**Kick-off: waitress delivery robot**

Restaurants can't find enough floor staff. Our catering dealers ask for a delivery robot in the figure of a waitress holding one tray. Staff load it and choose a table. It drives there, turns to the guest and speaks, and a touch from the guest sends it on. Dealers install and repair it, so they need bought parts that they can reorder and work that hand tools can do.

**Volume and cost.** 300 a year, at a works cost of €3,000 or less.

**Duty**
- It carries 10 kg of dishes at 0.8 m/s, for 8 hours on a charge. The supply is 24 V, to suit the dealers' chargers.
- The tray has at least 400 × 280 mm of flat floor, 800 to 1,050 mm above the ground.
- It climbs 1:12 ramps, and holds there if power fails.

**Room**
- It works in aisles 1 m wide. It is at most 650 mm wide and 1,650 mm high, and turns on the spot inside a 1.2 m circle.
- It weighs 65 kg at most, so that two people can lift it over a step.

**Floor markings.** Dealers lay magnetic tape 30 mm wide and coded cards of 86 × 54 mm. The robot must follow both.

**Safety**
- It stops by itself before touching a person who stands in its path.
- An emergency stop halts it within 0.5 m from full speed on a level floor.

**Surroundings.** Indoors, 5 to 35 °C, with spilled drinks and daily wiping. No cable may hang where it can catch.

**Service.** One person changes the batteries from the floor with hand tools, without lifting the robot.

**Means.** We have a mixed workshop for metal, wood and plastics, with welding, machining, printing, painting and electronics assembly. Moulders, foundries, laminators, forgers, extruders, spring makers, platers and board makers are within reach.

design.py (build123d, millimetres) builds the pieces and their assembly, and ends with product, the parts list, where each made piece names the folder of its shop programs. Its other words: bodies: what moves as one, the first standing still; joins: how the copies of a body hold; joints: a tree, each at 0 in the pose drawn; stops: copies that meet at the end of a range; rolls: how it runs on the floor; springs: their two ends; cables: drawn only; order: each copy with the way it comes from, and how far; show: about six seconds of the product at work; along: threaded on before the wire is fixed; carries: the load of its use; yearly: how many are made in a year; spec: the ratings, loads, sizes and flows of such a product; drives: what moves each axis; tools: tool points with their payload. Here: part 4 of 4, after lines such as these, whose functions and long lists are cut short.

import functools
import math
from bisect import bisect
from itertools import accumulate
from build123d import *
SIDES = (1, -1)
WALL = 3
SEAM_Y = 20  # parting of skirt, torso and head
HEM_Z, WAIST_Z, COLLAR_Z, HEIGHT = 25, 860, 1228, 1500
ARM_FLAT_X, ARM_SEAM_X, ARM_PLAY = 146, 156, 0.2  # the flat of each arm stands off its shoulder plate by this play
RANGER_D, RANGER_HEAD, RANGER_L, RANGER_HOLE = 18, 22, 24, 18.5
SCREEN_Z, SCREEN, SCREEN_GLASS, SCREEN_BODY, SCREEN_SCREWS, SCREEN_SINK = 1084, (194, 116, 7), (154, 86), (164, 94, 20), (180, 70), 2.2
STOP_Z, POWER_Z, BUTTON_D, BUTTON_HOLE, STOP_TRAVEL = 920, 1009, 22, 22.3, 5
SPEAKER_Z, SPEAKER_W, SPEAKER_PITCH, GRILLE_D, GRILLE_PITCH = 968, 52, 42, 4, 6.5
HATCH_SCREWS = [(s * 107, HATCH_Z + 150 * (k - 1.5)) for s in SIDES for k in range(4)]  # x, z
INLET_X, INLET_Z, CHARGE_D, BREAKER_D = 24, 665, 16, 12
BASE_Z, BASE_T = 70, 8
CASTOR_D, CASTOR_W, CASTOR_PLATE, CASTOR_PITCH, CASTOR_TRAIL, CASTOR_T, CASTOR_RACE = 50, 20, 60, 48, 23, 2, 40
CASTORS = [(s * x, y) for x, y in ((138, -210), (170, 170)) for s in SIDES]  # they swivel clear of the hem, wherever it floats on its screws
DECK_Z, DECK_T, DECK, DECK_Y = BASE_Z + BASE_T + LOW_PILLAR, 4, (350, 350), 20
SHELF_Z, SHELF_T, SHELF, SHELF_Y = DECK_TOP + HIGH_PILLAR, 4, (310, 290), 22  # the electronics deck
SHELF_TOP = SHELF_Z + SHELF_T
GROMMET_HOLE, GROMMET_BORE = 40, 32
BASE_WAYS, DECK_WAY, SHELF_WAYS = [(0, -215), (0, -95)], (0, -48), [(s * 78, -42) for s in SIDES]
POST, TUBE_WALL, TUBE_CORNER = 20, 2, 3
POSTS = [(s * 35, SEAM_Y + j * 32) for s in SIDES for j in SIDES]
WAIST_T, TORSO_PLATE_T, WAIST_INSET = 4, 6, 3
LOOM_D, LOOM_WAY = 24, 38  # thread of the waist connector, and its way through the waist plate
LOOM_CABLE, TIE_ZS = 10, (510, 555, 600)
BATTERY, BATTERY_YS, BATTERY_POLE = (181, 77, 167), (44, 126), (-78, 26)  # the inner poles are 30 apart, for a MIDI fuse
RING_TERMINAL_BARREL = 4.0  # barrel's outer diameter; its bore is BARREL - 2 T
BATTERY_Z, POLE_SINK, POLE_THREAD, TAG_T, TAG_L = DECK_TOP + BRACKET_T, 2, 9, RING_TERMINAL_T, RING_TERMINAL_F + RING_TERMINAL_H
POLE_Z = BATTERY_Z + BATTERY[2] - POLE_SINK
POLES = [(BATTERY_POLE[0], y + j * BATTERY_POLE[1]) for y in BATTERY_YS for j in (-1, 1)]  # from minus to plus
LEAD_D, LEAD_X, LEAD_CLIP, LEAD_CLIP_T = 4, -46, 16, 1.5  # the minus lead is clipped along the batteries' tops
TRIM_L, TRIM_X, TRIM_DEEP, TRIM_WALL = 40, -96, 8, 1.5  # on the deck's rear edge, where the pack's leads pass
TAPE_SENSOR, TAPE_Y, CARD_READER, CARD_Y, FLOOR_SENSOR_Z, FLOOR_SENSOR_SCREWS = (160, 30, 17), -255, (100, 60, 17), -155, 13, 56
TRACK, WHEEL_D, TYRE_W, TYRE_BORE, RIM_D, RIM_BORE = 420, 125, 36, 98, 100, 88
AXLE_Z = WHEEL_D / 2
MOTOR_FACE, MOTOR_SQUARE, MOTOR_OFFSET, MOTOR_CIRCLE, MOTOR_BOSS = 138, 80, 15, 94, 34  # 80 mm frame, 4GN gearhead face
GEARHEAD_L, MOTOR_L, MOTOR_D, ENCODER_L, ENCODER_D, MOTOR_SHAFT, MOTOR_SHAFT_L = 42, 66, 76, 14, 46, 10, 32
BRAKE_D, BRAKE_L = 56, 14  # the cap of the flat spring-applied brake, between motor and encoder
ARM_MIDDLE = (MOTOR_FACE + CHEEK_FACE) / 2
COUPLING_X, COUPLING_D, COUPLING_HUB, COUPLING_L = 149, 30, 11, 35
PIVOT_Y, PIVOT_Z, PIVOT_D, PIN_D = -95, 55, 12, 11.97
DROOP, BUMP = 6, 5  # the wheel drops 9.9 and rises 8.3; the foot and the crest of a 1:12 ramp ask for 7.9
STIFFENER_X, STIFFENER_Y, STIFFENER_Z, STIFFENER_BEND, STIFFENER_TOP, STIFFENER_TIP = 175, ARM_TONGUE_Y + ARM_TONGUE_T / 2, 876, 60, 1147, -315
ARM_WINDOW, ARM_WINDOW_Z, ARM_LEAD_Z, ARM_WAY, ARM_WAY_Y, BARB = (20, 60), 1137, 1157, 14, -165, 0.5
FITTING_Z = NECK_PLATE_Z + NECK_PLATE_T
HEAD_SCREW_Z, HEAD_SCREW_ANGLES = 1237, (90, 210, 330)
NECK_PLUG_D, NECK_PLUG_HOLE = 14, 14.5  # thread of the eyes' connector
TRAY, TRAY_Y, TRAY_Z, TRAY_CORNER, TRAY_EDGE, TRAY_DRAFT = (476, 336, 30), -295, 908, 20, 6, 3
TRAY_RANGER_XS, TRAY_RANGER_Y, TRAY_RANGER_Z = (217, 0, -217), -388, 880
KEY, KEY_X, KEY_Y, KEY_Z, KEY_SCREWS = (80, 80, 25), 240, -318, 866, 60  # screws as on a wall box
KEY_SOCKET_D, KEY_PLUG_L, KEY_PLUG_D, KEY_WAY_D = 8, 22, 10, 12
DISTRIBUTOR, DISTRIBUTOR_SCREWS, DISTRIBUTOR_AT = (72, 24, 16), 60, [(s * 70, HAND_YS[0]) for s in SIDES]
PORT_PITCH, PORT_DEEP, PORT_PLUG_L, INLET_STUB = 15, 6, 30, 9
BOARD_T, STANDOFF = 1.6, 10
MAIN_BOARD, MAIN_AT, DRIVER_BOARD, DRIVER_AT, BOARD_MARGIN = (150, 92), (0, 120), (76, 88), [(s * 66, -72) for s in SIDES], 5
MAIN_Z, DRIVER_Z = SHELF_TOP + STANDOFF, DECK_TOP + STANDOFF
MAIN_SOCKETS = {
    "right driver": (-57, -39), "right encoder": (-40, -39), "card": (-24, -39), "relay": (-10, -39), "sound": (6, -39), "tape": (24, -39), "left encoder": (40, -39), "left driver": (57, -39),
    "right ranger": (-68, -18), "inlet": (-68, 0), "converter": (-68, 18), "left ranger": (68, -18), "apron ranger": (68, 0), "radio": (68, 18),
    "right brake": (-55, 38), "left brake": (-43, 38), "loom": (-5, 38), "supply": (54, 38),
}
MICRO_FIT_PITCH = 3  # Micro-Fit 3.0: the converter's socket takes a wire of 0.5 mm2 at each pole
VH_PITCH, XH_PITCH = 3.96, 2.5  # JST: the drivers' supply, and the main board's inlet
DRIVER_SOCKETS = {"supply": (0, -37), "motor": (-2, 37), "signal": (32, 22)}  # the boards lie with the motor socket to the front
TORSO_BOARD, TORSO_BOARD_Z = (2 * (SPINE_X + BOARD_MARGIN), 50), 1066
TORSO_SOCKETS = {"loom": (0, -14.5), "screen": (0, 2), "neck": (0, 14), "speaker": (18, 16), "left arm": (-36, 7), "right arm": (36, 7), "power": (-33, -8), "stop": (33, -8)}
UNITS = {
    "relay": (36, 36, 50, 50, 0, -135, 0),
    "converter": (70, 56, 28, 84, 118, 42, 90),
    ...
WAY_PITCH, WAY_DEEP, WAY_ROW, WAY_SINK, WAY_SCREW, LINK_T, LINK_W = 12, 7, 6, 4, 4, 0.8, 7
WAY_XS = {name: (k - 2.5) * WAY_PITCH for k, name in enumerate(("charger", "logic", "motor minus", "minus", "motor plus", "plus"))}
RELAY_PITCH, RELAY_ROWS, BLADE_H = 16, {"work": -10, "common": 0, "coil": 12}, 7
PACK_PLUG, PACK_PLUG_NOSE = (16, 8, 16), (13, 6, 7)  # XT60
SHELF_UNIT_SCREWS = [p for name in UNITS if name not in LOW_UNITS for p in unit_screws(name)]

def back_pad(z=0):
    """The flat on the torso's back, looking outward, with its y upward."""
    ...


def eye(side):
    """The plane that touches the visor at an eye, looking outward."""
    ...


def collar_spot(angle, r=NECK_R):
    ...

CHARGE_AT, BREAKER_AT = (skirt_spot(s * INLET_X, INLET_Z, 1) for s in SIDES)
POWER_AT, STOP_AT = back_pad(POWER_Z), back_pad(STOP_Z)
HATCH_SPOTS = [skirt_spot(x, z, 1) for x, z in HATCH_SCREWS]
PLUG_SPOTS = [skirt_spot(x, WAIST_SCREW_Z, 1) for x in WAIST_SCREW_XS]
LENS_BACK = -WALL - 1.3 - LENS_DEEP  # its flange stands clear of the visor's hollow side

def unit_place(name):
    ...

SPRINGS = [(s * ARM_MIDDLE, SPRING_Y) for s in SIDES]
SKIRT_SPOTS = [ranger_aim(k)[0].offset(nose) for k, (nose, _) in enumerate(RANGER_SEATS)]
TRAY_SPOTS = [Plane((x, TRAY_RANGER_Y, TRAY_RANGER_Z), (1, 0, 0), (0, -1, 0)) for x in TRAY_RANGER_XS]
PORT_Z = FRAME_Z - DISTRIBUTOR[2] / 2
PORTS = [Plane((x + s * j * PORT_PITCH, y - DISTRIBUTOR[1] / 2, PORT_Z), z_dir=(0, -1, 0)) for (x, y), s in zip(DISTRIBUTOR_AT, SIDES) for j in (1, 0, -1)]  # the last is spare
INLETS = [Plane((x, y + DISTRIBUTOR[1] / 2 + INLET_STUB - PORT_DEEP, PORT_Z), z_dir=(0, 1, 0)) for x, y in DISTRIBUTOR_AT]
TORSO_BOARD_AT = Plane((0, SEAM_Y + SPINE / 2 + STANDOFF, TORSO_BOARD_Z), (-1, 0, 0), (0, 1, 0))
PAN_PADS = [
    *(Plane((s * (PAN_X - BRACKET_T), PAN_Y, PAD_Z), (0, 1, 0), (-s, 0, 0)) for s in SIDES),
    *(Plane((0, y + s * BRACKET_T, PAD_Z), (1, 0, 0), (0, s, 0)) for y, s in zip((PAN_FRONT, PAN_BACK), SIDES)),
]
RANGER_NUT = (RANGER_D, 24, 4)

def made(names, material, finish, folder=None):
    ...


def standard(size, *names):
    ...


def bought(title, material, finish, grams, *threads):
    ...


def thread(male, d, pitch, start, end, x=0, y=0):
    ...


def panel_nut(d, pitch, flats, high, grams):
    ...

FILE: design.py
def grommet(sheet):
    return bought(f"rubber grommet strip for a {sheet} mm panel, cut to go round a {GROMMET_HOLE} mm hole", "rubber", "black rubber", 5)


def copies(name, count):
    return [f"{name}-{k + 1}" for k in range(count)]


def of(k, *names, each=1):
    """The copies on the k-th side or corner."""
    return [f"{name}-{k * each + i + 1}" for name in names for i in range(each)]


def xyz(v):
    return [round(c, 3) for c in Vector(v)]


def put(names, toward=None, travel=30):
    names = [names] if isinstance(names, str) else names
    return {"put": names} | ({"from": xyz(toward), "travel": travel} if toward is not None else {})


def group(name, *steps):
    return {"group": name, "steps": list(steps)}


UP, DOWN, AHEAD, BEHIND = (0, 0, 1), (0, 0, -1), (0, -1, 0), (0, 1, 0)
HANDS = ("left", "right")
SKIRT_MOUNTS = copies("Front skirt mount", 2) + copies("Rear skirt mount", 2)
SKIRT_SEATS = ["Apron seat-1", *copies("Groove seat", 2)]
GEARMOTOR = "DC gear motor 24 V 60 W, 80 mm frame, 20:1, 150 rpm, with spring-applied brake (0.12 N m, coil 12 V 4 W) and Hall encoder"
COUPLING = "jaw coupling 30 x 35, bores 10 with keyways 4 and 3, 7.5 N m"
CASTOR = "swivel castor, top plate 60 x 60, 50 x 20 rubber, 40 kg"
STOP = "emergency stop button 22 mm, 40 mm head, twist release, 2 NC"
POWER = "lit latching push button 22 mm, 24 V 3 A, lamp 12 V"
TERMINALS = "barrier terminal strip, 6 ways, 25 A, with two links"
TOUCH_SCREEN = "7 inch serial touch screen in a panel case, 12 V 4 W"
TOUCH_KEY = "lit touch key 80 x 80 in a surface box with an M8 socket, 12 V 0.5 W"
RANGER = bought("ultrasonic ranger M18 with trigger input, 60 degree beam, 0.1 to 3 m, 12 V 0.3 W", "ABS", "black plastic", 18, thread(True, RANGER_D, 1, 0, -RANGER_L))
BUSH = bought("flanged plain bush 12 x 14 x 12, flange 20, plastic", "filled pa6 with solid lubricant", "dark grey plastic", 0.94)
HUB = bought(COUPLING, "aluminium", "aluminium", 24, {"male": False, "d": 4, "pitch": 0.7, "from": [0, -COUPLING_D / 2, COUPLING_HUB / 2], "to": [0, -MOTOR_SHAFT / 2, COUPLING_HUB / 2]})
PILLAR = bought("male-female hexagon standoff M3 x 10 + 6, 5.5 across flats, brass", "brass", "brass", 2.23, thread(True, 3, 0.5, -0.75, -6), thread(False, 3, 0.5, STANDOFF, 4))

PIECES = {
    **made(["Skirt front", "Skirt back", "Hatch", "Torso front", "Torso back", "Head front", "Head back", "Left arm outer", "Left arm inner", "Right arm outer", "Right arm inner"], "ABS", "white paint"),
    **made(["Skirt strip", "Torso strip", "Head strip", "Elbow strip", "Crook strip", "Visor ledge", "Front skirt mount", "Rear skirt mount"], "ABS", "white plastic"),
    **made(["Apron seat", "Groove seat", "Vent guard"], "PA12", "black plastic"),
    **made(["Waist cushion", "Battery pad", "Battery spacer"], "foam", "grey"),
    **made(["Visor"], "acrylic", "black plastic"),
    **made(["Eye lens"], "acrylic", "white plastic"),
    **made(["Tray"], "ABS", "black plastic"),
    **made(["Tray band", "Tray frame", "Ranger bracket", "Key bracket", "Hand boss"], "stainless steel 304", "stainless steel"),
    **made(["Battery deck", "Electronics deck", "Deck rib", "Post", "Waist plate", "Waist lug", "Waist tongue", "Torso plate", "Spine tube", "Shoulder bar", "Shoulder plate", "Neck tube", "Neck plate"], "mild steel S235", "dark grey paint"),
    **made(["Motor cheek", "Wheel cheek", "Pivot sleeve", "Spring seat", "Shoulder boss", "Left arm stiffener", "Right arm stiffener", "Arm tongue", "Arm plate"], "mild steel S235", "dark grey paint"),
    **made(["Battery pan", "Battery clip", "Axle cap"], "mild steel S235", "zinc steel"),
    **made(["Hatch nut", "Screen nut"], "mild steel S235", "zinc steel", "bonded_nut"),
    **made(["Spring rod", "Wheel spacer"], "free-cutting steel 11SMnPb30", "zinc steel"),
    **made(["Axle"], "steel C45", "blackened steel"),
    **made(["Pivot pin"], "stainless steel 303", "stainless steel"),
    **made(["Spring"], "spring steel", "blackened steel"),
    **made(["Low pillar", "High pillar", "Mount insert", "Pivot block", "Bearing housing", "Wheel centre", "Neck fitting"], "aluminium 6061-T6", "aluminium"),
    **made(["Base plate", "Sensor hanger"], "aluminium 5052-H32", "aluminium"),
    **made(["Bump buffer", "Droop buffer"], "rubber NBR", "black rubber", "buffer"),
    **made(["Main board", "Driver board", "Torso board", "Eye board"], "FR4", "green plastic"),
    # Screws that join metal to metal are set with medium threadlocker; those that touch ABS go in dry.
    **standard("ISO4762 M8x25", "Shoulder bolt"),
    **standard("ISO4762 M8x16", "Waist screw"),
    **standard("ISO4762 M6x10", "Castor screw", "Hand bolt"),
    **standard("ISO4762 M6x12", "Rod screw", "Deck screw", "Pillar screw"),
    **standard("ISO4762 M6x20", "Mount screw"),
    **standard("ISO4762 M6x16", "Block screw", "Base screw", "Column screw"),
    **standard("ISO4762 M5x10", "Buffer screw", "Hanger screw"),
    **standard("ISO4762 M5x8", "Pan screw", "Pole screw"),
    **standard("ISO4762 M5x12", "Housing screw", "Wheel screw", "Neck screw"),
    **standard("ISO4762 M5x65", "Motor screw"),
    **standard("ISO4762 M4x6", "Clip screw"),
    **standard("ISO4762 M4x8", "Deck unit screw", "Unit screw"),
    **standard("ISO4762 M4x20", "Sensor screw", "Distributor screw"),
    **standard("ISO4762 M3x6", "Driver screw", "Main board screw", "Torso board screw"),
    **standard("ISO4762 M2.5x8", "Eye screw"),
    **standard("ISO7380 M4x6", "Bracket screw"),
    **standard("ISO7380 M4x8", "Return key screw"),
    **standard("ISO7380 M4x10", "Tray screw"),
    **standard("ISO7380 M4x12", "Head screw", "Hatch screw", "Screen screw"),
    **standard("ISO7380 M3x10", "Speaker screw"),
    **standard("ISO10511 M4", "Sensor nut"),
    **standard("ISO7040 M5", "Motor nut"),
    **standard("ISO2338 6x16", "Block dowel"),
    **standard("NYLON M4", "Tray washer"),
    **standard("ISO4032 M3", "Speaker nut"),
    **standard("ISO4026 M5x10", "Pin set screw"),
    **standard("ISO4026 M4x10", "Hub set screw"),
    **standard("BEARING 6201", "Bearing outer ring", "Bearing inner ring"),
    "Circlip": bought("bore circlip DIN 472 32 x 1.2, groove 33.7 x 1.3", "spring steel", "blackened spring steel", 2.3) | {"flexible": True},
    "Coupling key": bought("parallel key DIN6885 A 3 x 3 x 14, steel C45", "steel C45", "bright steel", 0.9),
    "Wheel key": bought("parallel key DIN6885 A 4 x 4 x 10, steel C45", "steel C45", "bright steel", 1.2),
    "Buffer washer": bought("large or penny washer ISO7093 M5, 15 x 1, zinc steel", "mild steel", "zinc steel", 1.2),
    "Mount washer": bought("heavy washer DIN7349 M6, 17 x 3, zinc steel", "mild steel", "zinc steel", 4.6),
    "Hole plug": bought("hole plug 20 mm, flat head 24, panel 0.8 to 3.2", "pa66", "white plastic", 1.29),
    "Inner bush": BUSH,
    "Outer bush": BUSH,
    "Driver standoff": PILLAR,
    "Main standoff": PILLAR,
    "Torso standoff": PILLAR,
    "Base grommet": grommet(BASE_T),
    "Deck grommet": grommet(DECK_T),
    "Column grommet": grommet(SHELF_T),
    "Shoulder grommet": bought("rubber grommet for a 20 mm hole, 20 x 15, 2 mm panel", "rubber", "black rubber", 1),
    "Cable bush": bought(f"snap-in cable bush, a grommet of nylon for a {ARM_WAY} mm hole", "PA6", "black plastic", 0.5),
    "Tube bush": bought("push-in cable bush, a grommet of nylon for the end of a square tube 20 x 2", "PA6", "black plastic", 2),
    "Battery strap": bought("webbing strap 20 wide and 600 long, with a cam buckle, 1000 N", "fabric", "black fabric", 35),
    "Cable tie": bought("nylon cable tie, 4.8 wide, 160 long", "PA6", "black plastic", 1) | {"flexible": True},
    "Castor plate": bought(CASTOR, "zinc steel", "zinc steel", 86),
    "Castor fork": bought(CASTOR, "zinc steel", "zinc steel", 93),
    "Castor wheel": bought(CASTOR, "rubber", "grey", 33),
    "Gearhead": bought(GEARMOTOR, "aluminium", "aluminium", 750),
    "Motor": bought(GEARMOTOR, "steel", "black paint", 1400),
    "Motor brake": bought(GEARMOTOR, "steel", "zinc steel", 110),
    "Encoder": bought(GEARMOTOR, "ABS", "black plastic", 30),
    "Motor shaft": bought(GEARMOTOR, "steel", "bright steel", 26),
    "Motor hub": HUB,
    "Axle hub": HUB,
    "Coupling spider": bought(COUPLING, "TPU", "red plastic", 4),
    "Tyre": bought("press-on polyurethane tyre 125 x 36, bore 98, 85 Shore A", "polyurethane rubber", "dark grey rubber", 185),
    "Battery": bought(
        "sealed lead-acid battery 12 V 22 Ah, 181 x 77 x 167", "ABS", "black plastic", 6500,
        *(thread(False, 5, 0.8, BATTERY[2] - POLE_SINK, BATTERY[2] - POLE_SINK - POLE_THREAD, BATTERY_POLE[0], s * BATTERY_POLE[1]) for s in SIDES),
    ),
    "Pack fuse": bought("bolt-down MIDI fuse 30 A 32 V, breaks 2000 A, M5 holes 30 apart", "copper", "nickel", 4),
    "Fuse boot": bought("push-on insulating cover for a battery link, poles 30 apart", "rubber", "black rubber", 5),
    "Pole boot": bought("push-on insulating boot for an M5 battery pole with a ring terminal", "rubber", "black rubber", 3),
    "Lead clip": bought("self-adhesive nylon cable clip for 4 mm, base 16 x 16", "PA6", "black plastic", 0.6),
    "Edge trim": bought(f"rubber edge trim for a {SHELF_T} mm panel, cut {TRIM_L} long", "rubber", "black rubber", 2),
    "Ring terminal": bought("crimp ring terminal M5, blue, 1.5-2.5 mm2", "copper, tinned", "tin", 0.76),
    "Ring terminal sleeve": bought("crimp ring terminal M5, blue, 1.5-2.5 mm2", "pvc", "blue plastic", 0.09),
    "Pack socket": bought("XT60 connector with a flange, male, 2 poles, 30 A", "PA6", "yellow plastic", 7),
    "Pack plug": bought("XT60 cable connector with a hood, female, 2 poles, 30 A", "PA6", "yellow plastic", 5),
    "Charging diode": bought("Schottky blocking diode in an insulated case, 15 A 60 V", "PA6", "black plastic", 18),
    "Tape sensor": bought("magnetic guide sensor, 16 points, 12 V 0.6 W", "aluminium", "light grey paint", 130),
    "Card reader": bought("RFID floor card reader 125 kHz, 12 V 0.8 W", "ABS", "dark grey plastic", 110),
    "Skirt ranger": RANGER,
    "Tray ranger": RANGER,
    "Skirt ranger nut": panel_nut(RANGER_D, 1, *RANGER_NUT[1:], 8),
    "Tray ranger nut": panel_nut(RANGER_D, 1, *RANGER_NUT[1:], 8),
    "Stop relay": bought("flanged power relay, 2 make contacts 10 A 28 V, coil 12 V 1.5 W", "PC", "grey plastic", 75),
    "Converter": bought("potted DC converter 24 V to 12 V, 5 A", "aluminium", "aluminium", 190),
    "Terminal strip": bought(TERMINALS, "PA6", "black plastic", 55),
    "Strip link": bought(TERMINALS, "copper, tinned", "tin", 1.7),
    "Fuse holder": bought("three-way blade fuse holder with fuses 15 A, 5 A and 3 A, 32 V", "PA6", "black plastic", 38),
    "Sound module": bought("MP3 voice module with amplifier, 12 V 5 W", "ABS", "blue plastic", 30),
    "Radio receiver": bought("remote control receiver 433 MHz, 12 V 0.1 W", "ABS", "light grey plastic", 18),
    "Charging socket": bought("charging socket M16 for a panel, 3 sunk female contacts, 7 A", "zinc", "nickel", 10, thread(True, CHARGE_D, 1, -WALL, 8.5)),
    "Charging socket nut": panel_nut(CHARGE_D, 1, 19, 2.5, 2.5),
    "Main breaker": bought("push-pull circuit breaker and main switch, 10 A 28 V", "bakelite", "black plastic", 30, thread(True, BREAKER_D, 1, -WALL, 7)),
    "Breaker nut": panel_nut(BREAKER_D, 1, 14, 2, 1),
    "Waist socket": bought("circular connector M24, panel socket, 24 pins, 3 A, with a tail to a Micro-Fit plug", "PA6", "black plastic", 22, thread(True, LOOM_D, 1.5, 0, -22)),
    "Waist socket nut": panel_nut(LOOM_D, 1.5, 30, 3, 8),
    "Waist plug": bought("circular connector M24, cable plug, 24 pins, 3 A", "PA6", "black plastic", 32, thread(False, LOOM_D, 1.5, -13, -22)),
    "Neck socket": bought("circular connector M14, panel socket, 2 pins, 3 A, with a tail to a JST XH plug", "PA6", "black plastic", 7, thread(True, NECK_PLUG_D, 1, 0, -22)),
    "Neck socket nut": panel_nut(NECK_PLUG_D, 1, 19, 3, 4),
    "Neck plug": bought("circular connector M14, cable plug, 2 pins, 3 A", "PA6", "black plastic", 10, thread(False, NECK_PLUG_D, 1, -13, -22)),
    "Key plug": bought("circular connector M8, angled cable plug, 4 pins, 1.5 A", "PA6", "black plastic", 6, thread(False, KEY_SOCKET_D, 1, -3, -9)),
    "Distributor": bought(
        "passive M8 distributor, sealed, an 8-pin inlet connector and three 4-pin ports, 1.5 A", "PA6", "black plastic", 38,
        *(
            {"male": s > 0, "d": KEY_SOCKET_D, "pitch": 1, "from": [x, s * DISTRIBUTOR[1] / 2, -DISTRIBUTOR[2] / 2], "to": [x, s * DISTRIBUTOR[1] / 2 + length, -DISTRIBUTOR[2] / 2]}
            for x, s, length in ((0, 1, INLET_STUB), *((j * PORT_PITCH, -1, PORT_DEEP + 1) for j in (-1, 0, 1)))
        ),
    ),
    "Port plug": bought("circular connector M8, straight cable plug, 4 pins, 1.5 A", "PA6", "black plastic", 5, thread(True, KEY_SOCKET_D, 1, 0, -PORT_DEEP)),
    "Port cap": bought("blanking cap for an M8 port", "PA6", "black plastic", 0.7, thread(True, KEY_SOCKET_D, 1, 0, -PORT_DEEP)),
    "Arm plug": bought("circular connector M8, straight cable plug, 8 pins, 1.5 A, on a lead to a JST PHD plug of 10 x 5 x 8", "PA6", "black plastic", 5, thread(False, KEY_SOCKET_D, 1, 0, PORT_DEEP)),
    "Screen case": bought(TOUCH_SCREEN, "ABS", "black plastic", 380),
    "Screen glass": bought(TOUCH_SCREEN, "glass", "#1c2a40 plastic", 66),
    "Stop button body": bought(STOP, "pa6", "yellow plastic", 14, thread(True, BUTTON_D, 1.5, -13, -0.5)),
    "Stop button head": bought(STOP, "pa6", "red plastic", 14),
    "Stop button nut": bought(STOP, "pa6", "grey plastic", 4, thread(False, BUTTON_D, 1.5, -2, -8)),
    "Stop button contacts": bought(STOP, "pa6", "grey plastic", 28),
    "Power switch": bought(POWER, "stainless steel", "stainless steel", 26, thread(True, BUTTON_D, 1, 0, -16)),
    "Power button": bought(POWER, "stainless steel", "stainless steel", 4),
    "Power switch nut": panel_nut(BUTTON_D, 1, 25, 3, 4),
    "Speaker": bought("voice loudspeaker with a waterproof plastic membrane and a square frame of 52, 8 ohm, 5 W", "steel", "black paint", 110),
    "Return key case": bought(TOUCH_KEY, "aluminium", "aluminium", 130, thread(True, KEY_SOCKET_D, 1, 0, -9), *(thread(False, 4, 0.7, 0, 8, s * KEY_SCREWS / 2) for s in SIDES)),
    "Return key glass": bought(TOUCH_KEY, "acrylic", "#20242c plastic", 19),
    "Return key light": bought(TOUCH_KEY, "acrylic", "#3c78ff plastic", 0.5),
    "Scarf": bought("neckerchief 500 x 500, polyester satin", "fabric", "#2a2230 fabric", 25),
}

BODIES, JOINTS = {"frame": []}, []
for k, (hand, s) in enumerate(zip(HANDS, SIDES)):
    BODIES[f"{hand} swing arm"] = [
        *of(k, "Motor cheek", "Wheel cheek", "Pivot sleeve", "Spring seat", "Inner bush", "Outer bush", "Gearhead", "Motor", "Motor brake", "Encoder", "Bearing housing", "Circlip"),
        *of(k, "Bearing outer ring", each=2), *of(k, "Motor screw", "Motor nut", "Housing screw", each=4),
    ]
    BODIES[f"{hand} wheel"] = [
        *of(k, "Motor shaft", "Motor hub", "Coupling spider", "Axle hub", "Axle", "Coupling key", "Wheel key", "Wheel spacer", "Wheel centre", "Tyre", "Axle cap", "Wheel screw"),
        *of(k, "Hub set screw", "Bearing inner ring", each=2),
    ]
    JOINTS += [
        {"name": f"{hand} suspension", "type": "hinge", "on": "frame", "moves": f"{hand} swing arm", "at": [s * ARM_MIDDLE, PIVOT_Y, PIVOT_Z], "axis": [1, 0, 0], "range": [-DROOP, BUMP]},
        {"name": f"{hand} wheel", "type": "hinge", "on": f"{hand} swing arm", "moves": f"{hand} wheel", "at": [s * TRACK / 2, 0, AXLE_Z], "axis": [1, 0, 0]},
    ]
for k, (x, y) in enumerate(CASTORS):
    BODIES[f"castor fork {k + 1}"], BODIES[f"castor wheel {k + 1}"] = of(k, "Castor fork"), of(k, "Castor wheel")
    JOINTS += [
        {"name": f"castor swivel {k + 1}", "type": "hinge", "on": "frame", "moves": f"castor fork {k + 1}", "at": [x, y, BASE_Z], "axis": [0, 0, 1]},
        {"name": f"castor wheel {k + 1}", "type": "hinge", "on": f"castor fork {k + 1}", "moves": f"castor wheel {k + 1}", "at": [x, y + CASTOR_TRAIL, CASTOR_D / 2], "axis": [1, 0, 0]},
    ]
BODIES["stop button"] = ["Stop button head-1"]
JOINTS.append({"name": "emergency stop", "type": "slide", "on": "frame", "moves": "stop button", "at": xyz(STOP_AT.origin), "axis": [0, -1, 0], "range": [0, STOP_TRAVEL]})

JOINS = [
    # MIG welds
    *([a, b, "weld"] for k in (0, 1) for a in of(k, "Motor cheek", "Wheel cheek") for b in of(k, "Pivot sleeve", "Spring seat")),
    *([post, plate, "weld"] for post in copies("Post", 4) for plate in ("Electronics deck-1", "Waist plate-1")),
    *([rib, "Electronics deck-1", "weld"] for rib in copies("Deck rib", 4)),  # stitched
    *([long, cross, "weld"] for cross in of(0, "Deck rib", each=2) for long in of(1, "Deck rib", each=2)),
    *(["Waist lug-1", post, "weld"] for post in ("Post-1", "Post-3")),
    ["Waist tongue-1", "Torso plate-1", "weld"],
    *([spine, other, "weld"] for spine in copies("Spine tube", 2) for other in ("Torso plate-1", "Shoulder bar-1")),
    *([other, "Shoulder bar-1", "weld"] for other in (*copies("Shoulder plate", 2), "Neck tube-1")),
    ["Neck plate-1", "Neck tube-1", "weld"],
    *([boss, "Shoulder bar-1", "weld"] for boss in copies("Shoulder boss", 4)),
    *([*of(k, "Arm tongue"), other, "weld"] for k, hand in enumerate(("Left", "Right")) for other in (f"{hand} arm stiffener-1", *of(k, "Arm plate"))),
    *([boss, "Tray frame-1", "weld"] for boss in copies("Hand boss", 4)),  # TIG plug welds, from above, dressed flush
    # Two-part polyurethane adhesive. Each body is bonded, filled, sanded and painted before its electric parts go in; the head is closed round a mandrel in its collar.
    *([f"{body} front-1", f"{body} back-1", "glue"] for body in ("Skirt", "Torso", "Head")),
    *([f"{hand} arm outer-1", f"{hand} arm inner-1", "glue"] for hand in ("Left", "Right")),
    *([strip, f"{body} {half}-1", "glue"] for body, count in (("Skirt", 2), ("Torso", 2), ("Head", 1)) for strip in copies(f"{body} strip", count) for half in ("front", "back")),
    *([strip, f"{hand} arm {half}-1", "glue"] for k, hand in enumerate(("Left", "Right")) for strip in of(k, "Elbow strip", "Crook strip") for half in ("inner", "outer")),
    *(["Torso plate-1", f"Torso {half}-1", "glue"] for half in ("front", "back")),
    *([mount, f"Skirt {half}-1", "glue"] for end, half in (("Front", "front"), ("Rear", "back")) for mount in copies(f"{end} skirt mount", 2)),
    *([seat, "Skirt front-1", "glue"] for seat in SKIRT_SEATS),
    ["Waist cushion-1", "Waist plate-1", "glue"],
    *([f"{hand} arm inner-1", *of(k, "Arm plate"), "glue"] for k, hand in enumerate(("Left", "Right"))),
    *([nut, "Skirt back-1", "glue"] for nut in copies("Hatch nut", len(HATCH_SCREWS))),
    ["Vent guard-1", "Hatch-1", "glue"],
    *([nut, "Torso back-1", "glue"] for nut in copies("Screen nut", 4)),
    ["Visor ledge-1", "Head front-1", "glue"],
    ["Visor-1", "Visor ledge-1", "glue"],  # double-sided tape, which is warmed and parted to reach the eyes
    ["Screen glass-1", "Screen case-1", "glue"],
    *([lens, "Visor-1", "glue"] for lens in copies("Eye lens", 2)),
    ["Tray band-1", "Tray-1", "glue"],
    # Self-adhesive
    *([foam, "Battery pan-1", "glue"] for foam in copies("Battery pad", 4)),
    *([foam, "Battery-1", "glue"] for foam in copies("Battery spacer", 2)),
    *([*of(k, "Lead clip", "Battery"), "glue"] for k in (0, 1)),
    ["Edge trim-1", "Electronics deck-1", "glue"],
    # Pressed, snapped and tied
    *([bush, *of(k, "Pivot sleeve"), "press"] for k in (0, 1) for bush in of(k, "Inner bush", "Outer bush")),
    *([ring, *of(k, "Axle"), "press"] for k in (0, 1) for ring in of(k, "Bearing inner ring", each=2)),  # the outer rings slide in, between lip and circlip
    *([*of(k, bush), f"{hand} arm stiffener-1", how] for k, hand in enumerate(("Left", "Right")) for bush, how in (("Cable bush", "snap"), ("Tube bush", "press"))),
    *(["Scarf-1", f"Torso {half}-1", "rests"] for half in ("front", "back")),  # it is knotted round the neck
    *([*of(k, "Battery strap"), other, "tie"] for k in (0, 1) for other in (*of(k, "Battery"), "Battery pan-1")),  # they are buckled
    *([plug, "Skirt back-1", "snap"] for plug in copies("Hole plug", 2)),
    *([dowel, *of(k, "Pivot block"), "press"] for k in (0, 1) for dowel in of(k, "Block dowel", each=2)),
    *([insert, mount, "glue"] for insert, mount in zip(copies("Mount insert", 4), SKIRT_MOUNTS)),  # both stand on a flat plate while the glue sets
    ["Pack plug-1", "Pack socket-1", "press"],
    *([boot, *of(k, "Battery"), "press"] for k in (0, 1) for boot in (*of(k, "Pole boot"), "Fuse boot-1")),
    *([tie, "Post-1", "tie"] for tie in copies("Cable tie", len(TIE_ZS))),
    *([*of(k, "Tyre", "Wheel centre"), "press"] for k in (0, 1)),
    *([*of(k, buffer, "Spring rod"), "press"] for k in (0, 1) for buffer in ("Bump buffer", "Droop buffer")),
]


def drive_steps(k):
    """One drive is built on the bench."""
    hand, out, inward = HANDS[k], (SIDES[k], 0, 0), (-SIDES[k], 0, 0)
    bearings = list(zip(of(k, "Bearing outer ring", each=2), of(k, "Bearing inner ring", each=2)))
    motor_set_screw, axle_set_screw = of(k, "Hub set screw", each=2)
    return [
        group(f"{hand} swing arm", put(of(k, "Motor cheek")), put(of(k, "Pivot sleeve", "Spring seat"), out), put(of(k, "Wheel cheek"), out)),
        group(f"{hand} gearmotor", put(of(k, "Gearhead", "Motor", "Motor brake", "Encoder", "Motor shaft")), put(of(k, "Motor hub"), out), put(motor_set_screw, DOWN)),
        group(
            f"{hand} axle", put(of(k, "Bearing housing")), *(put(list(rings), inward, 45) for rings in bearings[::-1]), put(of(k, "Circlip"), inward), put(of(k, "Axle"), inward, 60),
            put(of(k, "Coupling key"), UP, 6), put(of(k, "Axle hub"), inward), put(axle_set_screw, DOWN), put(of(k, "Coupling spider"), inward),
        ),
        group(f"{hand} wheel", put(of(k, "Wheel centre")), put(of(k, "Tyre"), inward, 50)),
        group(
            f"{hand} drive", put(f"@{hand} swing arm"), put(of(k, "Inner bush"), inward), put(of(k, "Outer bush"), out), put(f"@{hand} gearmotor", inward, 50), put(of(k, "Motor screw", each=4), out, 120),
            put(of(k, "Motor nut", each=4), inward, 70),
            put(f"@{hand} axle", out, 50), put(of(k, "Housing screw", each=4), out, 50), put(of(k, "Wheel spacer"), out), put(of(k, "Wheel key"), UP), put(f"@{hand} wheel", out, 60),
            put(of(k, "Axle cap"), out), put(of(k, "Wheel screw"), out),
        ),
    ]


def arm_steps(k):
    """One arm is welded, closed with a draw cord in its stiffener, and painted on the bench; then its lead is drawn in from the wrist, small plug first."""
    hand, name, out, inward = HANDS[k], HANDS[k].capitalize(), (SIDES[k], 0, 0), (-SIDES[k], 0, 0)
    return [
        group(f"{hand} arm frame", put(f"{name} arm stiffener-1"), put(of(k, "Arm tongue"), inward), put(of(k, "Arm plate"), inward, ARM_FLAT_X)),
        group(f"{hand} inner half", put(f"{name} arm inner-1"), put(of(k, "Elbow strip", "Crook strip"), out)),
        group(
            f"{hand} arm", put(f"@{hand} arm frame"), put(of(k, "Cable bush"), inward), put(of(k, "Tube bush"), UP),
            put(f"@{hand} inner half", inward, STIFFENER_X), put(f"{name} arm outer-1", out, 70),
        ),
    ]


def from_hem(names, spot):
    """From behind a spot on the skirt, and down out of its open hem."""
    return {"put": names, "path": [xyz(-spot.z_dir * 30), [0, 0, -round(spot.origin.Z)]]}


def through_screen(names, z, ahead):
    """From behind the pad at height z, up inside the torso and out through the screen's opening."""
    return {"put": names, "path": [[0, -ahead, 0], [0, 0, SCREEN_Z - z], [0, ahead + 60, 0]]}


ORDER = [
    *drive_steps(0), *drive_steps(1),
    group(
        "battery deck", put("Battery deck-1"), put("Deck grommet-1", UP), put(copies("High pillar", 4), UP), put(copies("Pillar screw", 4), DOWN),
        put(copies("Spring rod", 2), DOWN), put(copies("Rod screw", 2), UP), put(copies("Bump buffer", 2), DOWN, 40),
    ),
    *(group(f"{HANDS[k]} pivot block", put(of(k, "Pivot block")), put(of(k, "Block dowel", each=2), UP)) for k in (0, 1)),
    group("battery 1", put("Battery-1"), put("Lead clip-1", UP), put(copies("Battery spacer", 2), BEHIND)),
    group("battery 2", put("Battery-2"), put("Lead clip-2", UP)),
    group(  # the straps are looped through the empty pan, and buckled over the batteries; the fuse closes the pack once its outer poles are covered
        "battery pack", put("Battery pan-1"), *(put(of(k, "Battery pad"), spot.z_dir) for k, spot in enumerate(PAN_PADS)), {"put": copies("Battery strap", 2), "in_place": "threaded"},
        *(put(f"@battery {k + 1}", UP, 50) for k in (0, 1)), *(put(of(k, "Ring terminal", "Ring terminal sleeve"), UP) for k in (0, 1)),
        put(["Pole screw-1", "Pole screw-4"], UP), put(copies("Pole boot", 2), UP), put("Pack fuse-1", UP), put(["Pole screw-2", "Pole screw-3"], UP), put("Fuse boot-1", UP),
    ),
    group(
        "column", put("Electronics deck-1"), *(put(of(k, "Deck rib", each=2), DOWN) for k in (0, 1)), put(copies("Post", 4), UP), put("Waist plate-1", UP), put("Waist lug-1", BEHIND),
    ),
    *(group(f"skirt mount {k + 1}", put(mount), put(of(k, "Mount insert"), DOWN)) for k, mount in enumerate(SKIRT_MOUNTS)),
    group("skirt front", put("Skirt front-1"), *(put(seat, -spot.z_dir) for seat, spot in zip(SKIRT_SEATS, SKIRT_SPOTS))),
    group(
        "skirt shell", put("Skirt back-1"), *(put(of(k, "Hatch nut"), -spot.z_dir) for k, spot in enumerate(HATCH_SPOTS)),
        put(copies("Skirt strip", 2), AHEAD), put("@skirt front", AHEAD), *(put(f"@skirt mount {k + 1}", DOWN, 80) for k in range(4)),
    ),
    group(
        "skirt", put("@skirt shell"), *(step for k, spot in enumerate(SKIRT_SPOTS) for step in (put(of(k, "Skirt ranger"), spot.z_dir), from_hem(of(k, "Skirt ranger nut"), spot))),
        from_hem(["Charging socket-1"], CHARGE_AT), put("Charging socket nut-1", CHARGE_AT.z_dir), from_hem(["Main breaker-1"], BREAKER_AT), put("Breaker nut-1", BREAKER_AT.z_dir),
    ),
    group("shoulder bar", put("Shoulder bar-1"), put(copies("Shoulder boss", 4), AHEAD, 40), *(put(of(k, "Shoulder plate"), (s, 0, 0)) for k, s in enumerate(SIDES))),
    group(
        "upper frame", put("Torso plate-1"), put("Waist tongue-1", DOWN), put(copies("Spine tube", 2), UP), put("@shoulder bar", UP),
        put("Neck tube-1", UP), put("Neck plate-1", UP),
    ),
    group("torso back", put("Torso back-1"), put(copies("Screen nut", 4) + copies("Torso strip", 2), AHEAD)),
    *arm_steps(0), *arm_steps(1),
    group("torso shell", put("@upper frame"), put("Shoulder grommet-1", DOWN), put("@torso back", BEHIND, 120), put("Torso front-1", AHEAD, 120)),
    group(
        "torso", put("@torso shell"), {"put": ["Waist socket-1"], "path": [[0, 0, 200], [0, 120, 0]]}, put("Waist socket nut-1", DOWN), put("Waist plug-1", DOWN),
        put(["Stop button body-1", "Stop button head-1"], BEHIND), through_screen(["Stop button nut-1"], STOP_Z, 16), through_screen(["Stop button contacts-1"], STOP_Z, 6),
        through_screen(["Speaker-1"], SPEAKER_Z, 6), put(copies("Speaker screw", 4), BEHIND), through_screen(copies("Speaker nut", 4), SPEAKER_Z, 40),
        put(["Power switch-1", "Power button-1"], BEHIND, 40), through_screen(["Power switch nut-1"], POWER_Z, 32),
        *(put(copies(name, count), BEHIND, 90) for name, count in (("Torso standoff", 4), ("Torso board", 1), ("Torso board screw", 4))),
        *(put(f"@{hand} arm", (s, 0, 0), ARM_FLAT_X) for hand, s in zip(HANDS, SIDES)), put(copies("Shoulder bolt", 4), BEHIND, 100),
    ),
    group("head", put("Head front-1"), put(["Visor ledge-1", "Head strip-1"], BEHIND), put("Head back-1", BEHIND)),
    group("visor", put("Visor-1"), *(put(names, -eye(s).z_dir) for k, s in enumerate(SIDES) for names in (of(k, "Eye lens"), of(k, "Eye board"), of(k, "Eye screw", each=2)))),
    group("tray weldment", put("Tray frame-1"), put(copies("Hand boss", 4), DOWN)),
    group(
        "tray frame", put("@tray weldment"), put(copies("Ranger bracket", 3) + copies("Key bracket", 2), DOWN), put(copies("Bracket screw", 10), DOWN),
        put(copies("Tray ranger", 3), AHEAD), put(copies("Tray ranger nut", 3), BEHIND),
        *(step for k, s in enumerate(SIDES) for step in (put(of(k, "Return key case", "Return key glass", "Return key light"), (s, 0, 0)), put(of(k, "Return key screw", each=2), (-s, 0, 0)))),
        *(put(of(k, "Key plug"), (-s, 0, 0)) for k, s in enumerate(SIDES)),
        put(copies("Distributor", 2), DOWN), put(copies("Distributor screw", 4), DOWN), put([*copies("Port plug", 5), "Port cap-1"], AHEAD),
    ),
    group("tray", put("Tray-1"), put("Tray band-1", DOWN, 40)),
    group("hatch", put("Hatch-1"), put("Vent guard-1", AHEAD)),
    put("Base plate-1"),
    put(copies("Base grommet", 2), UP),
    *(put(of(k, "Castor plate", "Castor fork", "Castor wheel"), DOWN) for k in range(4)),
    put(copies("Castor screw", 16), DOWN, 80),
    *(put(f"@{hand} pivot block", DOWN) for hand in HANDS),
    put(copies("Block screw", 8), UP),
    *(step for k, s in enumerate(SIDES) for step in (put(f"@{HANDS[k]} drive", DOWN, 130), put(of(k, "Pivot pin"), (s, 0, 0), 200))),
    put(copies("Pin set screw", 4), DOWN),
    put(copies("Sensor hanger", 2), DOWN),
    put(copies("Hanger screw", 4), DOWN, 50),
    put(["Tape sensor-1", "Card reader-1"], DOWN),
    put(copies("Sensor screw", 4), DOWN),
    put(copies("Sensor nut", 4), UP, 15),
    put(copies("Low pillar", 8), UP),
    put(copies("Base screw", 8), DOWN),
    put(copies("Spring", 2), UP, 80),
    put("@battery deck", UP, 110),
    put(copies("Deck screw", 8), UP),
    *(put(copies(name, 2), DOWN) for name in ("Droop buffer", "Buffer washer", "Buffer screw")),
    *(put(copies(name, count), UP) for name, count in (("Battery clip", 5), ("Clip screw", 5), ("Driver standoff", 8), ("Driver board", 2), ("Driver screw", 8))),
    put("Stop relay-1", UP),
    put(copies("Deck unit screw", 2), UP, 70),
    put("@column", UP),
    put("Edge trim-1", BEHIND),
    *(put(copies(name, count), UP) for name, count in (("Column screw", 4), ("Column grommet", 2), ("Main standoff", 4), ("Main board", 1), ("Main board screw", 4))),
    put(["Terminal strip-1", *copies("Strip link", 2)], UP),
    put(["Converter-1", "Fuse holder-1", "Pack socket-1", "Charging diode-1", "Sound module-1", "Radio receiver-1"], UP),
    put(copies("Unit screw", len(SHELF_UNIT_SCREWS)), UP, 50),
    put("Waist cushion-1", UP),  # stretched over the waist plate
    put("@skirt", UP, 850),
    put(copies("Mount washer", 4), DOWN, 70),
    put(copies("Mount screw", 4), DOWN, 70),
    put("@torso", UP, 80),  # its loom goes down ahead of it, and is plugged into the main board at the hatch
    put(copies("Waist screw", 2), BEHIND, 70),
    *(put(of(k, "Hole plug"), spot.z_dir) for k, spot in enumerate(PLUG_SPOTS)),
    {"put": copies("Cable tie", len(TIE_ZS)), "in_place": "tied"},
    put("@battery pack", BEHIND, 280),
    {"put": copies("Pan screw", 2), "path": [[0, 0, 30], [0, 120, 0]]},
    {"put": ["Pack plug-1"], "path": [[0, 0, 40], [30, 0, 0], [0, 140, 0]]},
    put("@hatch", BEHIND),
    *(put(of(k, "Hatch screw"), spot.z_dir) for k, spot in enumerate(HATCH_SPOTS)),
    put(["Screen case-1", "Screen glass-1"], BEHIND),  # its opening lets a hand to the buttons, the speaker, the shoulder bolts and all plugs of the torso board
    put(copies("Screen screw", 4), BEHIND),
    group("neck", put("Neck fitting-1"), put("Neck socket-1", DOWN), put("Neck socket nut-1", UP)),
    put("@neck", UP),
    put(copies("Neck screw", 3), UP, 50),
    put("Neck plug-1", UP),
    put("@head", UP, 60),
    *(put(of(k, "Head screw"), collar_spot(angle).z_dir) for k, angle in enumerate(HEAD_SCREW_ANGLES)),
    put("@visor", AHEAD, 60),  # the eyes are plugged in before the face, on the slack of their leads
    put("@tray frame", UP, 85),
    put(copies("Hand bolt", 4), DOWN, 60),
    {"put": copies("Arm plug", 2), "path": [[0, 12, 0], [0, 0, -60], [0, -300, 0]]},
    put("@tray", UP),
    put(copies("Tray washer", 4), UP),
    put(copies("Tray screw", 4), UP),
    {"put": ["Scarf-1"], "in_place": "tied"},
]


def lead(d, colour, *corners, to="frame"):
    """A cable by its corners, each rounded to three and a half diameters; it ends on the body to."""
    points = [Vector(c) for c in corners]
    ways = [(b - a).normalized() for a, b in zip(points, points[1:])]
    through = [(points[0], ways[0])]
    for corner, before, after in zip(points[1:], ways, ways[1:]):
        back = 3.5 * d * math.tan(math.radians(before.get_angle(after)) / 2)
        through += [(corner - before * back, before), (corner + after * back, after)]
    return {"d": d, "finish": f"{colour} rubber", "through": [["frame", xyz(p), xyz(w)] for p, w in through] + [[to, xyz(points[-1]), xyz(ways[-1])]]}


def over(z, *points):
    """Corners from the first point straight to height z, over the others, and straight to the last."""
    return [points[0], *((p[0], p[1], z) for p in points), points[-1]]


def into(plane, z, x=0, y=0, run=30):
    """The last two corners of a cable that meets a panel part from behind."""
    return [plane.from_local_coords((x, y, z - run)), plane.from_local_coords((x, y, z))]

def main(name, aside=0):
    return (MAIN_AT[0] + MAIN_SOCKETS[name][0], MAIN_AT[1] + MAIN_SOCKETS[name][1] + aside, MAIN_Z + BOARD_T)


def driver(k, name, aside=0):
    return (DRIVER_AT[k][0] - DRIVER_SOCKETS[name][0] + aside, DRIVER_AT[k][1] - DRIVER_SOCKETS[name][1], DRIVER_Z + BOARD_T)


def top(name, x=0, y=0, lift=0):
    """A terminal on top of a unit."""
    return tuple((unit_place(name) * Pos(x, y, UNITS[name][2] + lift)).position)


def on_strip(name, row, aside=0):
    """The outer (row 1) or inner (row -1) screw of a way."""
    return top("terminals", WAY_XS[name], row * WAY_ROW + aside, -WAY_SINK)


def blade(k, row):
    """On the relay's pole for the k-th side."""
    return top("relay", SIDES[k] * RELAY_PITCH / 2, RELAY_ROWS[row], BLADE_H)


def above(high, *points):
    """As over, so high above the electronics deck."""
    return over(SHELF_TOP + high, *points)


def shelf_way(k, x, y, z):
    return (SHELF_WAYS[k][0] + SIDES[k] * x, SHELF_WAYS[k][1] + y, z)


def deck_way(x, y, z):
    return (DECK_WAY[0] + x, DECK_WAY[1] + y, z)


def waist(x, y, z=WAIST_Z + TORSO_PLATE_T + 14):
    return (x, SEAM_Y + y, z)


def torso(name, out, aside=0):
    """A socket of the torso board, and a corner so far behind it."""
    x, y = TORSO_SOCKETS[name]
    return [TORSO_BOARD_AT.from_local_coords((x + aside, y, BOARD_T + z)) for z in (0, out)]


def from_plug(plane, y):
    """The end of a straight M8 plug, and a corner in line with it at y."""
    return [plane.from_local_coords((0, 0, PORT_PLUG_L)), (plane.origin.X, y, PORT_Z)]


def on_motor(k, behind, d, angle):
    """On the k-th gearmotor, so far behind the gearhead, where its diameter is d; the angle counts upward from the front."""
    return (SIDES[k] * (MOTOR_FACE - GEARHEAD_L - behind), -d / 2 * math.cos(math.radians(angle)), AXLE_Z + MOTOR_OFFSET + d / 2 * math.sin(math.radians(angle)))


def motor_leads(k):
    """One lead of the motor passes a single contact of the relay, and the other goes straight to the driver. Brake and encoder hang on the main board."""
    s, hand, arm = SIDES[k], HANDS[k], f"{HANDS[k]} swing arm"
    yield lead(2.5, "blue", *over(222, blade(k, "work"), driver(k, "motor", s * 2)))
    for j, (colour, start) in enumerate((("red", blade(k, "common")), ("black", driver(k, "motor", -s * 2)))):
        brush = on_motor(k, 46 - 6 * j, MOTOR_D, 30)
        yield lead(2.5, colour, *over(228, start, deck_way(s * (8 + 4 * j), -3, 112)), (brush[0], -56, 104), brush, to=arm)
    brake, encoder = on_motor(k, MOTOR_L + BRAKE_L / 2, BRAKE_D, 45), on_motor(k, MOTOR_L + BRAKE_L + ENCODER_L / 2, ENCODER_D, 45)
    yield lead(3, "yellow", *above(68, main(f"{hand} brake"), (s * 64, 80), shelf_way(k, 8, 5, 300)), deck_way(s * 10, 4, 235), deck_way(s * 10, 4, 118), brake, to=arm)
    yield lead(4, "grey", *above(44, main(f"{hand} encoder"), (s * 60, 62), shelf_way(k, -7, 6, 320)), deck_way(s * 5, 8, 215), deck_way(s * 5, 8, 118), encoder, to=arm)


def side_leads(k):
    s, hand = SIDES[k], HANDS[k]
    x, plug_x, round_elbow = s * STIFFENER_X, s * (KEY_X - KEY_PLUG_L + KEY_PLUG_D / 2), Vector(0, STIFFENER_BEND + 2, 0)
    elbow = [Vector(x, STIFFENER_Y - STIFFENER_BEND, STIFFENER_Z + STIFFENER_BEND) + round_elbow.rotate(Axis.X, -angle) for angle in (15, 45, 75)]
    ranger_y, key_y = (TRAY_RANGER_Y + RANGER_L + run for run in (12, 6))  # both pass between fingertips and ranger
    return [
        *motor_leads(k),
        lead(4, "grey", *above(38, main(f"{hand} driver"), shelf_way(k, 0, 9, 300)), (*driver(k, "signal")[:2], 200), driver(k, "signal")),
        lead(4, "grey", *above(56, main(f"{hand} ranger"), shelf_way(k, 7, -7, 290)), (s * 100, -125, 230), *into(SKIRT_SPOTS[k + 1], -RANGER_L)),
        *(
            lead(1.6, colour, waist(s * 2, j, FITTING_Z + 58), waist(s * 2, j, 1300), waist(s * 20 + j, 60, 1400), waist(s * 20 + j, 0, 1460), *into(eye(s), LENS_BACK - BOARD_T, j))
            for j, colour in zip(SIDES, ("red", "black"))
        ),
        lead(
            4, "grey", *torso(f"{hand} arm", 16), (s * 100, 62, 1090), (s * 100, 62, 1138), (s * 110, STIFFENER_Y, ARM_LEAD_Z), (x, STIFFENER_Y, ARM_LEAD_Z), *elbow,
            (x + s * 2, ARM_WAY_Y, STIFFENER_Z), (s * 130, ARM_WAY_Y, STIFFENER_Z), *from_plug(INLETS[k], ARM_WAY_Y)[::-1],
        ),
        lead(3, "black", *from_plug(PORTS[3 * k], ranger_y), (x, ranger_y, PORT_Z), *into(TRAY_SPOTS[2 * k], -RANGER_L, run=12)),
        lead(3, "black", *from_plug(PORTS[3 * k + 1], key_y), (x + s * 10, key_y, PORT_Z), (plug_x - s * 20, key_y, KEY_Z), (plug_x, key_y, KEY_Z), (plug_x, KEY_Y - KEY_PLUG_L, KEY_Z)),
    ]


BY_POST = (POSTS[0][0] - (POST + LOOM_CABLE + 0.5) / 2, POSTS[0][1])
LOOM_END = TORSO_BOARD_AT.from_local_coords((0, -TORSO_BOARD[1] / 2, BOARD_T + LOOM_CABLE / 2))  # its socket looks down from the board's edge
TAG_Z, BEHIND_SHELF = POLE_Z + RING_TERMINAL_BARREL / 2, SHELF_Y + SHELF[1] / 2 + 24
CABLES = [
    # Battery pack
    lead(LEAD_D, "red", (POLES[3][0], POLES[3][1] + TAG_L, TAG_Z), (POLES[3][0], BEHIND_SHELF, TAG_Z), *above(50, (TRIM_X - 4, BEHIND_SHELF, SHELF_Z - 16), top("battery", 3.6, 0, PACK_PLUG[2]))),
    lead(
        LEAD_D, "black", (POLES[0][0], POLES[0][1] - TAG_L, TAG_Z), (POLES[0][0], -20, TAG_Z), *((LEAD_X, y, BATTERY_Z + BATTERY[2] + LEAD_D) for y in (-20, BEHIND_SHELF)),
        *above(58, (TRIM_X + 4, BEHIND_SHELF, SHELF_Z - 12), top("battery", -3.6, 0, PACK_PLUG[2])),
    ),
    # Fuses, main switch and charging
    lead(4, "red", *above(44, top("battery", 9.5, 5), top("fuse", 17, 10))),
    lead(4, "black", *above(40, top("battery", -9.5, 5), on_strip("minus", 1))),
    lead(4, "red", *above(86, top("fuse", -17, 10))[:2], (-45, 98, 600), *into(BREAKER_AT, -WALL - 30, 5)),
    lead(4, "red", *above(96, on_strip("plus", -1))[:2], (-35, 88, 600), *into(BREAKER_AT, -WALL - 30, -5)),
    lead(3, "red", *above(100, top("diode", -7.5, 0, BLADE_H))[:2], (-60, 76, 530), (24, 96, 600), *into(CHARGE_AT, -WALL - 12, 0, -3.4, run=40)),
    lead(3, "red", *above(48, top("diode", 7.5, 0, BLADE_H), top("fuse", -17, 0))),
    lead(3, "red", *above(54, top("fuse", 17, 0), top("fuse", -13, 12))),
    lead(3, "black", *above(106, on_strip("minus", -1, 1.5))[:2], (-70, 80, 550), (20, 100, 625), *into(CHARGE_AT, -WALL - 12, -2.9, 1.7, run=40)),
    lead(1.8, "blue", *above(112, on_strip("charger", 1))[:2], (-70, 80, 560), (14, 100, 628), *into(CHARGE_AT, -WALL - 12, 2.9, 1.7, run=40)),
    # Logic and drivers
    lead(2.5, "red", *above(60, on_strip("plus", 1), top("fuse", -17, -10))),
    lead(1.8, "red", *above(36, top("fuse", 17, -10), (-108, 80), (-125, 64), (-125, 16), on_strip("logic", 1))),
    *(
        lead(1.8, colour, *above(32 + 3 * j, on_strip(name, -1, -1.5), main("inlet", j * XH_PITCH)))
        for j, name, colour in ((-1, "minus", "black"), (0, "logic", "red"), (1, "charger", "blue"))
    ),
    *(lead(1.8, colour, *above(74, main("converter", y), (80 + y, 96 + y), top("converter", -28, 25 - y))) for colour, y in (("red", -MICRO_FIT_PITCH / 2), ("black", MICRO_FIT_PITCH / 2))),
    lead(5, "black", *above(50, top("converter", 28, 25), main("supply"))),
    *(
        lead(2.5, colour, *above(high + 1.5 * j, on_strip(name, row), *round_posts, shelf_way(k, 1, 1.5 * j, 260)), (*driver(k, "supply", j * VH_PITCH / 2)[:2], 200), driver(k, "supply", j * VH_PITCH / 2))
        for k, row, high, round_posts in ((0, 1, 76, [(-90, -66), (40, -66)]), (1, -1, 62, []))
        for j, name, colour in ((1, "motor plus", "red"), (-1, "motor minus", "black"))
    ),
    *(lead(2, colour, *above(80 + 2 * k, main("relay"), (-62, 76), shelf_way(1, -SIDES[k], -10, 310)), *over(244, blade(k, "coil"))[1:]) for k, colour in enumerate(("red", "black"))),
    lead(4, "grey", *above(50, main("tape"), (62, 76), shelf_way(0, -8, -3, 310)), deck_way(3, -11, 215), deck_way(3, -11, 110), (*BASE_WAYS[0], 110), (*BASE_WAYS[0], 22), (0, TAPE_Y + TAPE_SENSOR[1] / 2, 22)),
    lead(4, "grey", *above(50, main("card"), (-62, 76), shelf_way(1, -8, -3, 310)), deck_way(-3, -11, 215), deck_way(-3, -11, 100), (*BASE_WAYS[1], 100), (*BASE_WAYS[1], 22), (0, CARD_Y + CARD_READER[1] / 2, 22)),
    lead(4, "grey", *above(86, main("apron ranger"))[:2], (58, -40, 510), *into(SKIRT_SPOTS[0], -RANGER_L, run=50)),
    lead(4, "grey", *above(38, main("sound"), top("sound", 6))),
    lead(3, "grey", *above(34, main("radio"), top("radio", 8))),
    # Torso and head
    lead(LOOM_CABLE, "black", *above(60, main("loom"))[:2], (*BY_POST, TIE_ZS[0] - 30), (*BY_POST, 715), waist(0, 0, 770), waist(0, 0, WAIST_Z + TORSO_PLATE_T - 58)),
    lead(LOOM_CABLE, "black", waist(0, 0), waist(0, 0, 940), LOOM_END - Vector(0, 0, 40), LOOM_END),
    lead(4, "grey", *torso("screen", 24), (-110, 71, 1095), (-110, 71, 1045), *into(back_pad(1045), -SCREEN_BODY[2], 50, run=17)),
    *(lead(3, "yellow", *torso("stop", 17, s * 2.5), *into(STOP_AT, -47, s * 5, run=16)) for s in SIDES),
    lead(4, "grey", *torso("power", 16), *into(POWER_AT, -30, run=15)),
    *(lead(2, colour, *torso("speaker", 16, s * 1.25), *into(back_pad(SPEAKER_Z), -WALL - 32, s * 3, run=10)) for s, colour in zip(SIDES, ("red", "black"))),
    lead(3, "grey", *torso("neck", 16), torso("neck", 16)[1] + Vector(0, 0, 22), waist(0, 0, torso("neck", 16)[1].Z + 22), waist(0, 0, FITTING_Z - 14)),
    *side_leads(0),
    *side_leads(1),
    lead(3, "black", *from_plug(PORTS[2], TRAY_RANGER_Y + RANGER_L + 30), *into(TRAY_SPOTS[1], -RANGER_L)),
]

SHOW = [
    {"move": {"roll": 700}, "seconds": 2.4},
    {"light": True, "seconds": 1.2},
    {"move": {"roll": 1400}, "seconds": 2.4},
]

product = {
    "name": "Waitress delivery robot",
    "yearly": 300,
    "pieces": PIECES,
    "bodies": BODIES,
    "joins": JOINS,
    "joints": JOINTS,
    "stops": [{"joint": f"{hand} suspension", "at": at, "between": of(k, "Spring seat", buffer)} for k, hand in enumerate(HANDS) for at, buffer in ((BUMP, "Bump buffer"), (-DROOP, "Droop buffer"))],
    "springs": [{"copy": f"Spring-{k + 1}", "from": ["frame", [*SPRINGS[k], DECK_Z]], "to": [f"{hand} swing arm", [*SPRINGS[k], PIVOT_Z]]} for k, hand in enumerate(HANDS)],
    # 60 W at 3000 rpm is 0.19 N m; through 20:1 at 80% that is 3 N m and 150 rpm. Each driver chops the current at 7 A by itself, which is twice that torque.
    "drives": [{"joint": f"{hand} wheel", "by": of(k, "Gearhead", "Motor shaft"), "rated": 3, "peak": 6, "speed": 900, "brake": True} for k, hand in enumerate(HANDS)],
    "rolls": {"along": [0, -1, 0], "wheels": [*([f"{hand} wheel", f"Tyre-{k + 1}"] for k, hand in enumerate(HANDS)), *([f"castor wheel {k}", f"Castor wheel-{k}"] for k in (1, 2, 3, 4))]},
    "tools": [{"on": "Tray-1", "at": [0, TRAY_Y, TRAY_Z + WALL], "payload_kg": 10}],
    "carries": [{"on": ["Tray-1"], "newtons": 100}],
    # 24 V, 10 A: two batteries in series through the 30 A pack fuse, pack plug, 15 A fuse, 10 A main breaker, terminal strip (2.5 mm2).
    # The strip has two linked ways each for plus and minus, one for the logic behind its fuse, and one for the charger's third contact.
    # Charging, 3 A: socket, diode, 5 A fuse, and on to the battery's side of the breaker. The socket is dead without a charger; its third contact blocks driving.
    # 24 V for the motors, 2 x 3.5 A rated and 2 x 7 A peak (1.25 mm2): terminal strip, driver board, one contact of the stop relay, motor.
    # Tables and obstacles: the drivers brake at 0.5 m/s2 and feed the batteries; from 0.8 m/s that takes 0.64 m, and 0.12 m for a round of the rangers. At rest the brakes close.
    # An echo nearer than 0.95 m stops it (0.5 m at the tray's corners); the sides of a 1 m aisle echo from 1 m on (0.57 m). A current that rises while the wheels slow stops it too.
    # Stop button: one contact takes the 12 V off both brakes and the relay; the other cuts the drivers' gate supply. Any loss of power closes the brakes as well.
    # From 0.8 m/s and loaded, the robot then stops within 0.31 m, plus the brakes' closing time, at 1.8 m/s2 or less; its rear castors stay down to 1.9 m/s2.
    # Down a ramp the brakes have little to spare, so a floor card ahead of it makes the controller slow to 0.4 m/s.
    # The relay closes only with the bridges off. Before that the controller pulses them: each motor has one contact, so a current shows a single weld. Then it tries each brake with 2 A.
    # 24 V for the logic, 1.3 A: from the strip through the 3 A fuse and back, main board, power button, and a MOSFET on the main board; only then converter and gate supply.
    # Button out, all of these are dead. The controller holds the MOSFET on, and lets go under 21 V.
    # 12 V, 5 A: converter, main board. It feeds the relay's coil, both brakes, tape sensor, card reader, three skirt rangers, sound module and radio, each on its own socket,
    # and through the loom and the waist plug the torso board. That has a keyed socket each for screen, power button, stop button, speaker, eyes (neck plug) and both arms.
    # Each arm's lead feeds a distributor: the left one a return key and two tray rangers, the right one a key and one ranger.
    # The main board triggers the six rangers one after the other, 25 ms apart.
    # 5 V, 0.5 A: regulator on the main board, for its controller and both encoders. Each driver takes two pulse trains and an enable by its own cable, and gives back its current at 0.2 V/A.
    # On the main board, sockets that take the same plug have the same supply on the same pins: encoders, radio and sound module have JST PH, the converter a Micro-Fit in and a JST VH out,
    # the loom a Micro-Fit of 24 pins, and the others JST XH.
    # The speaker hangs on the sound module, through main board, loom and torso board.
    "cables": CABLES,
    "order": ORDER,
    "show": SHOW,
    "spec": {"grams": 56000, "size": [560, None, HEIGHT], "volts": 24, "run_hours": 8},
}
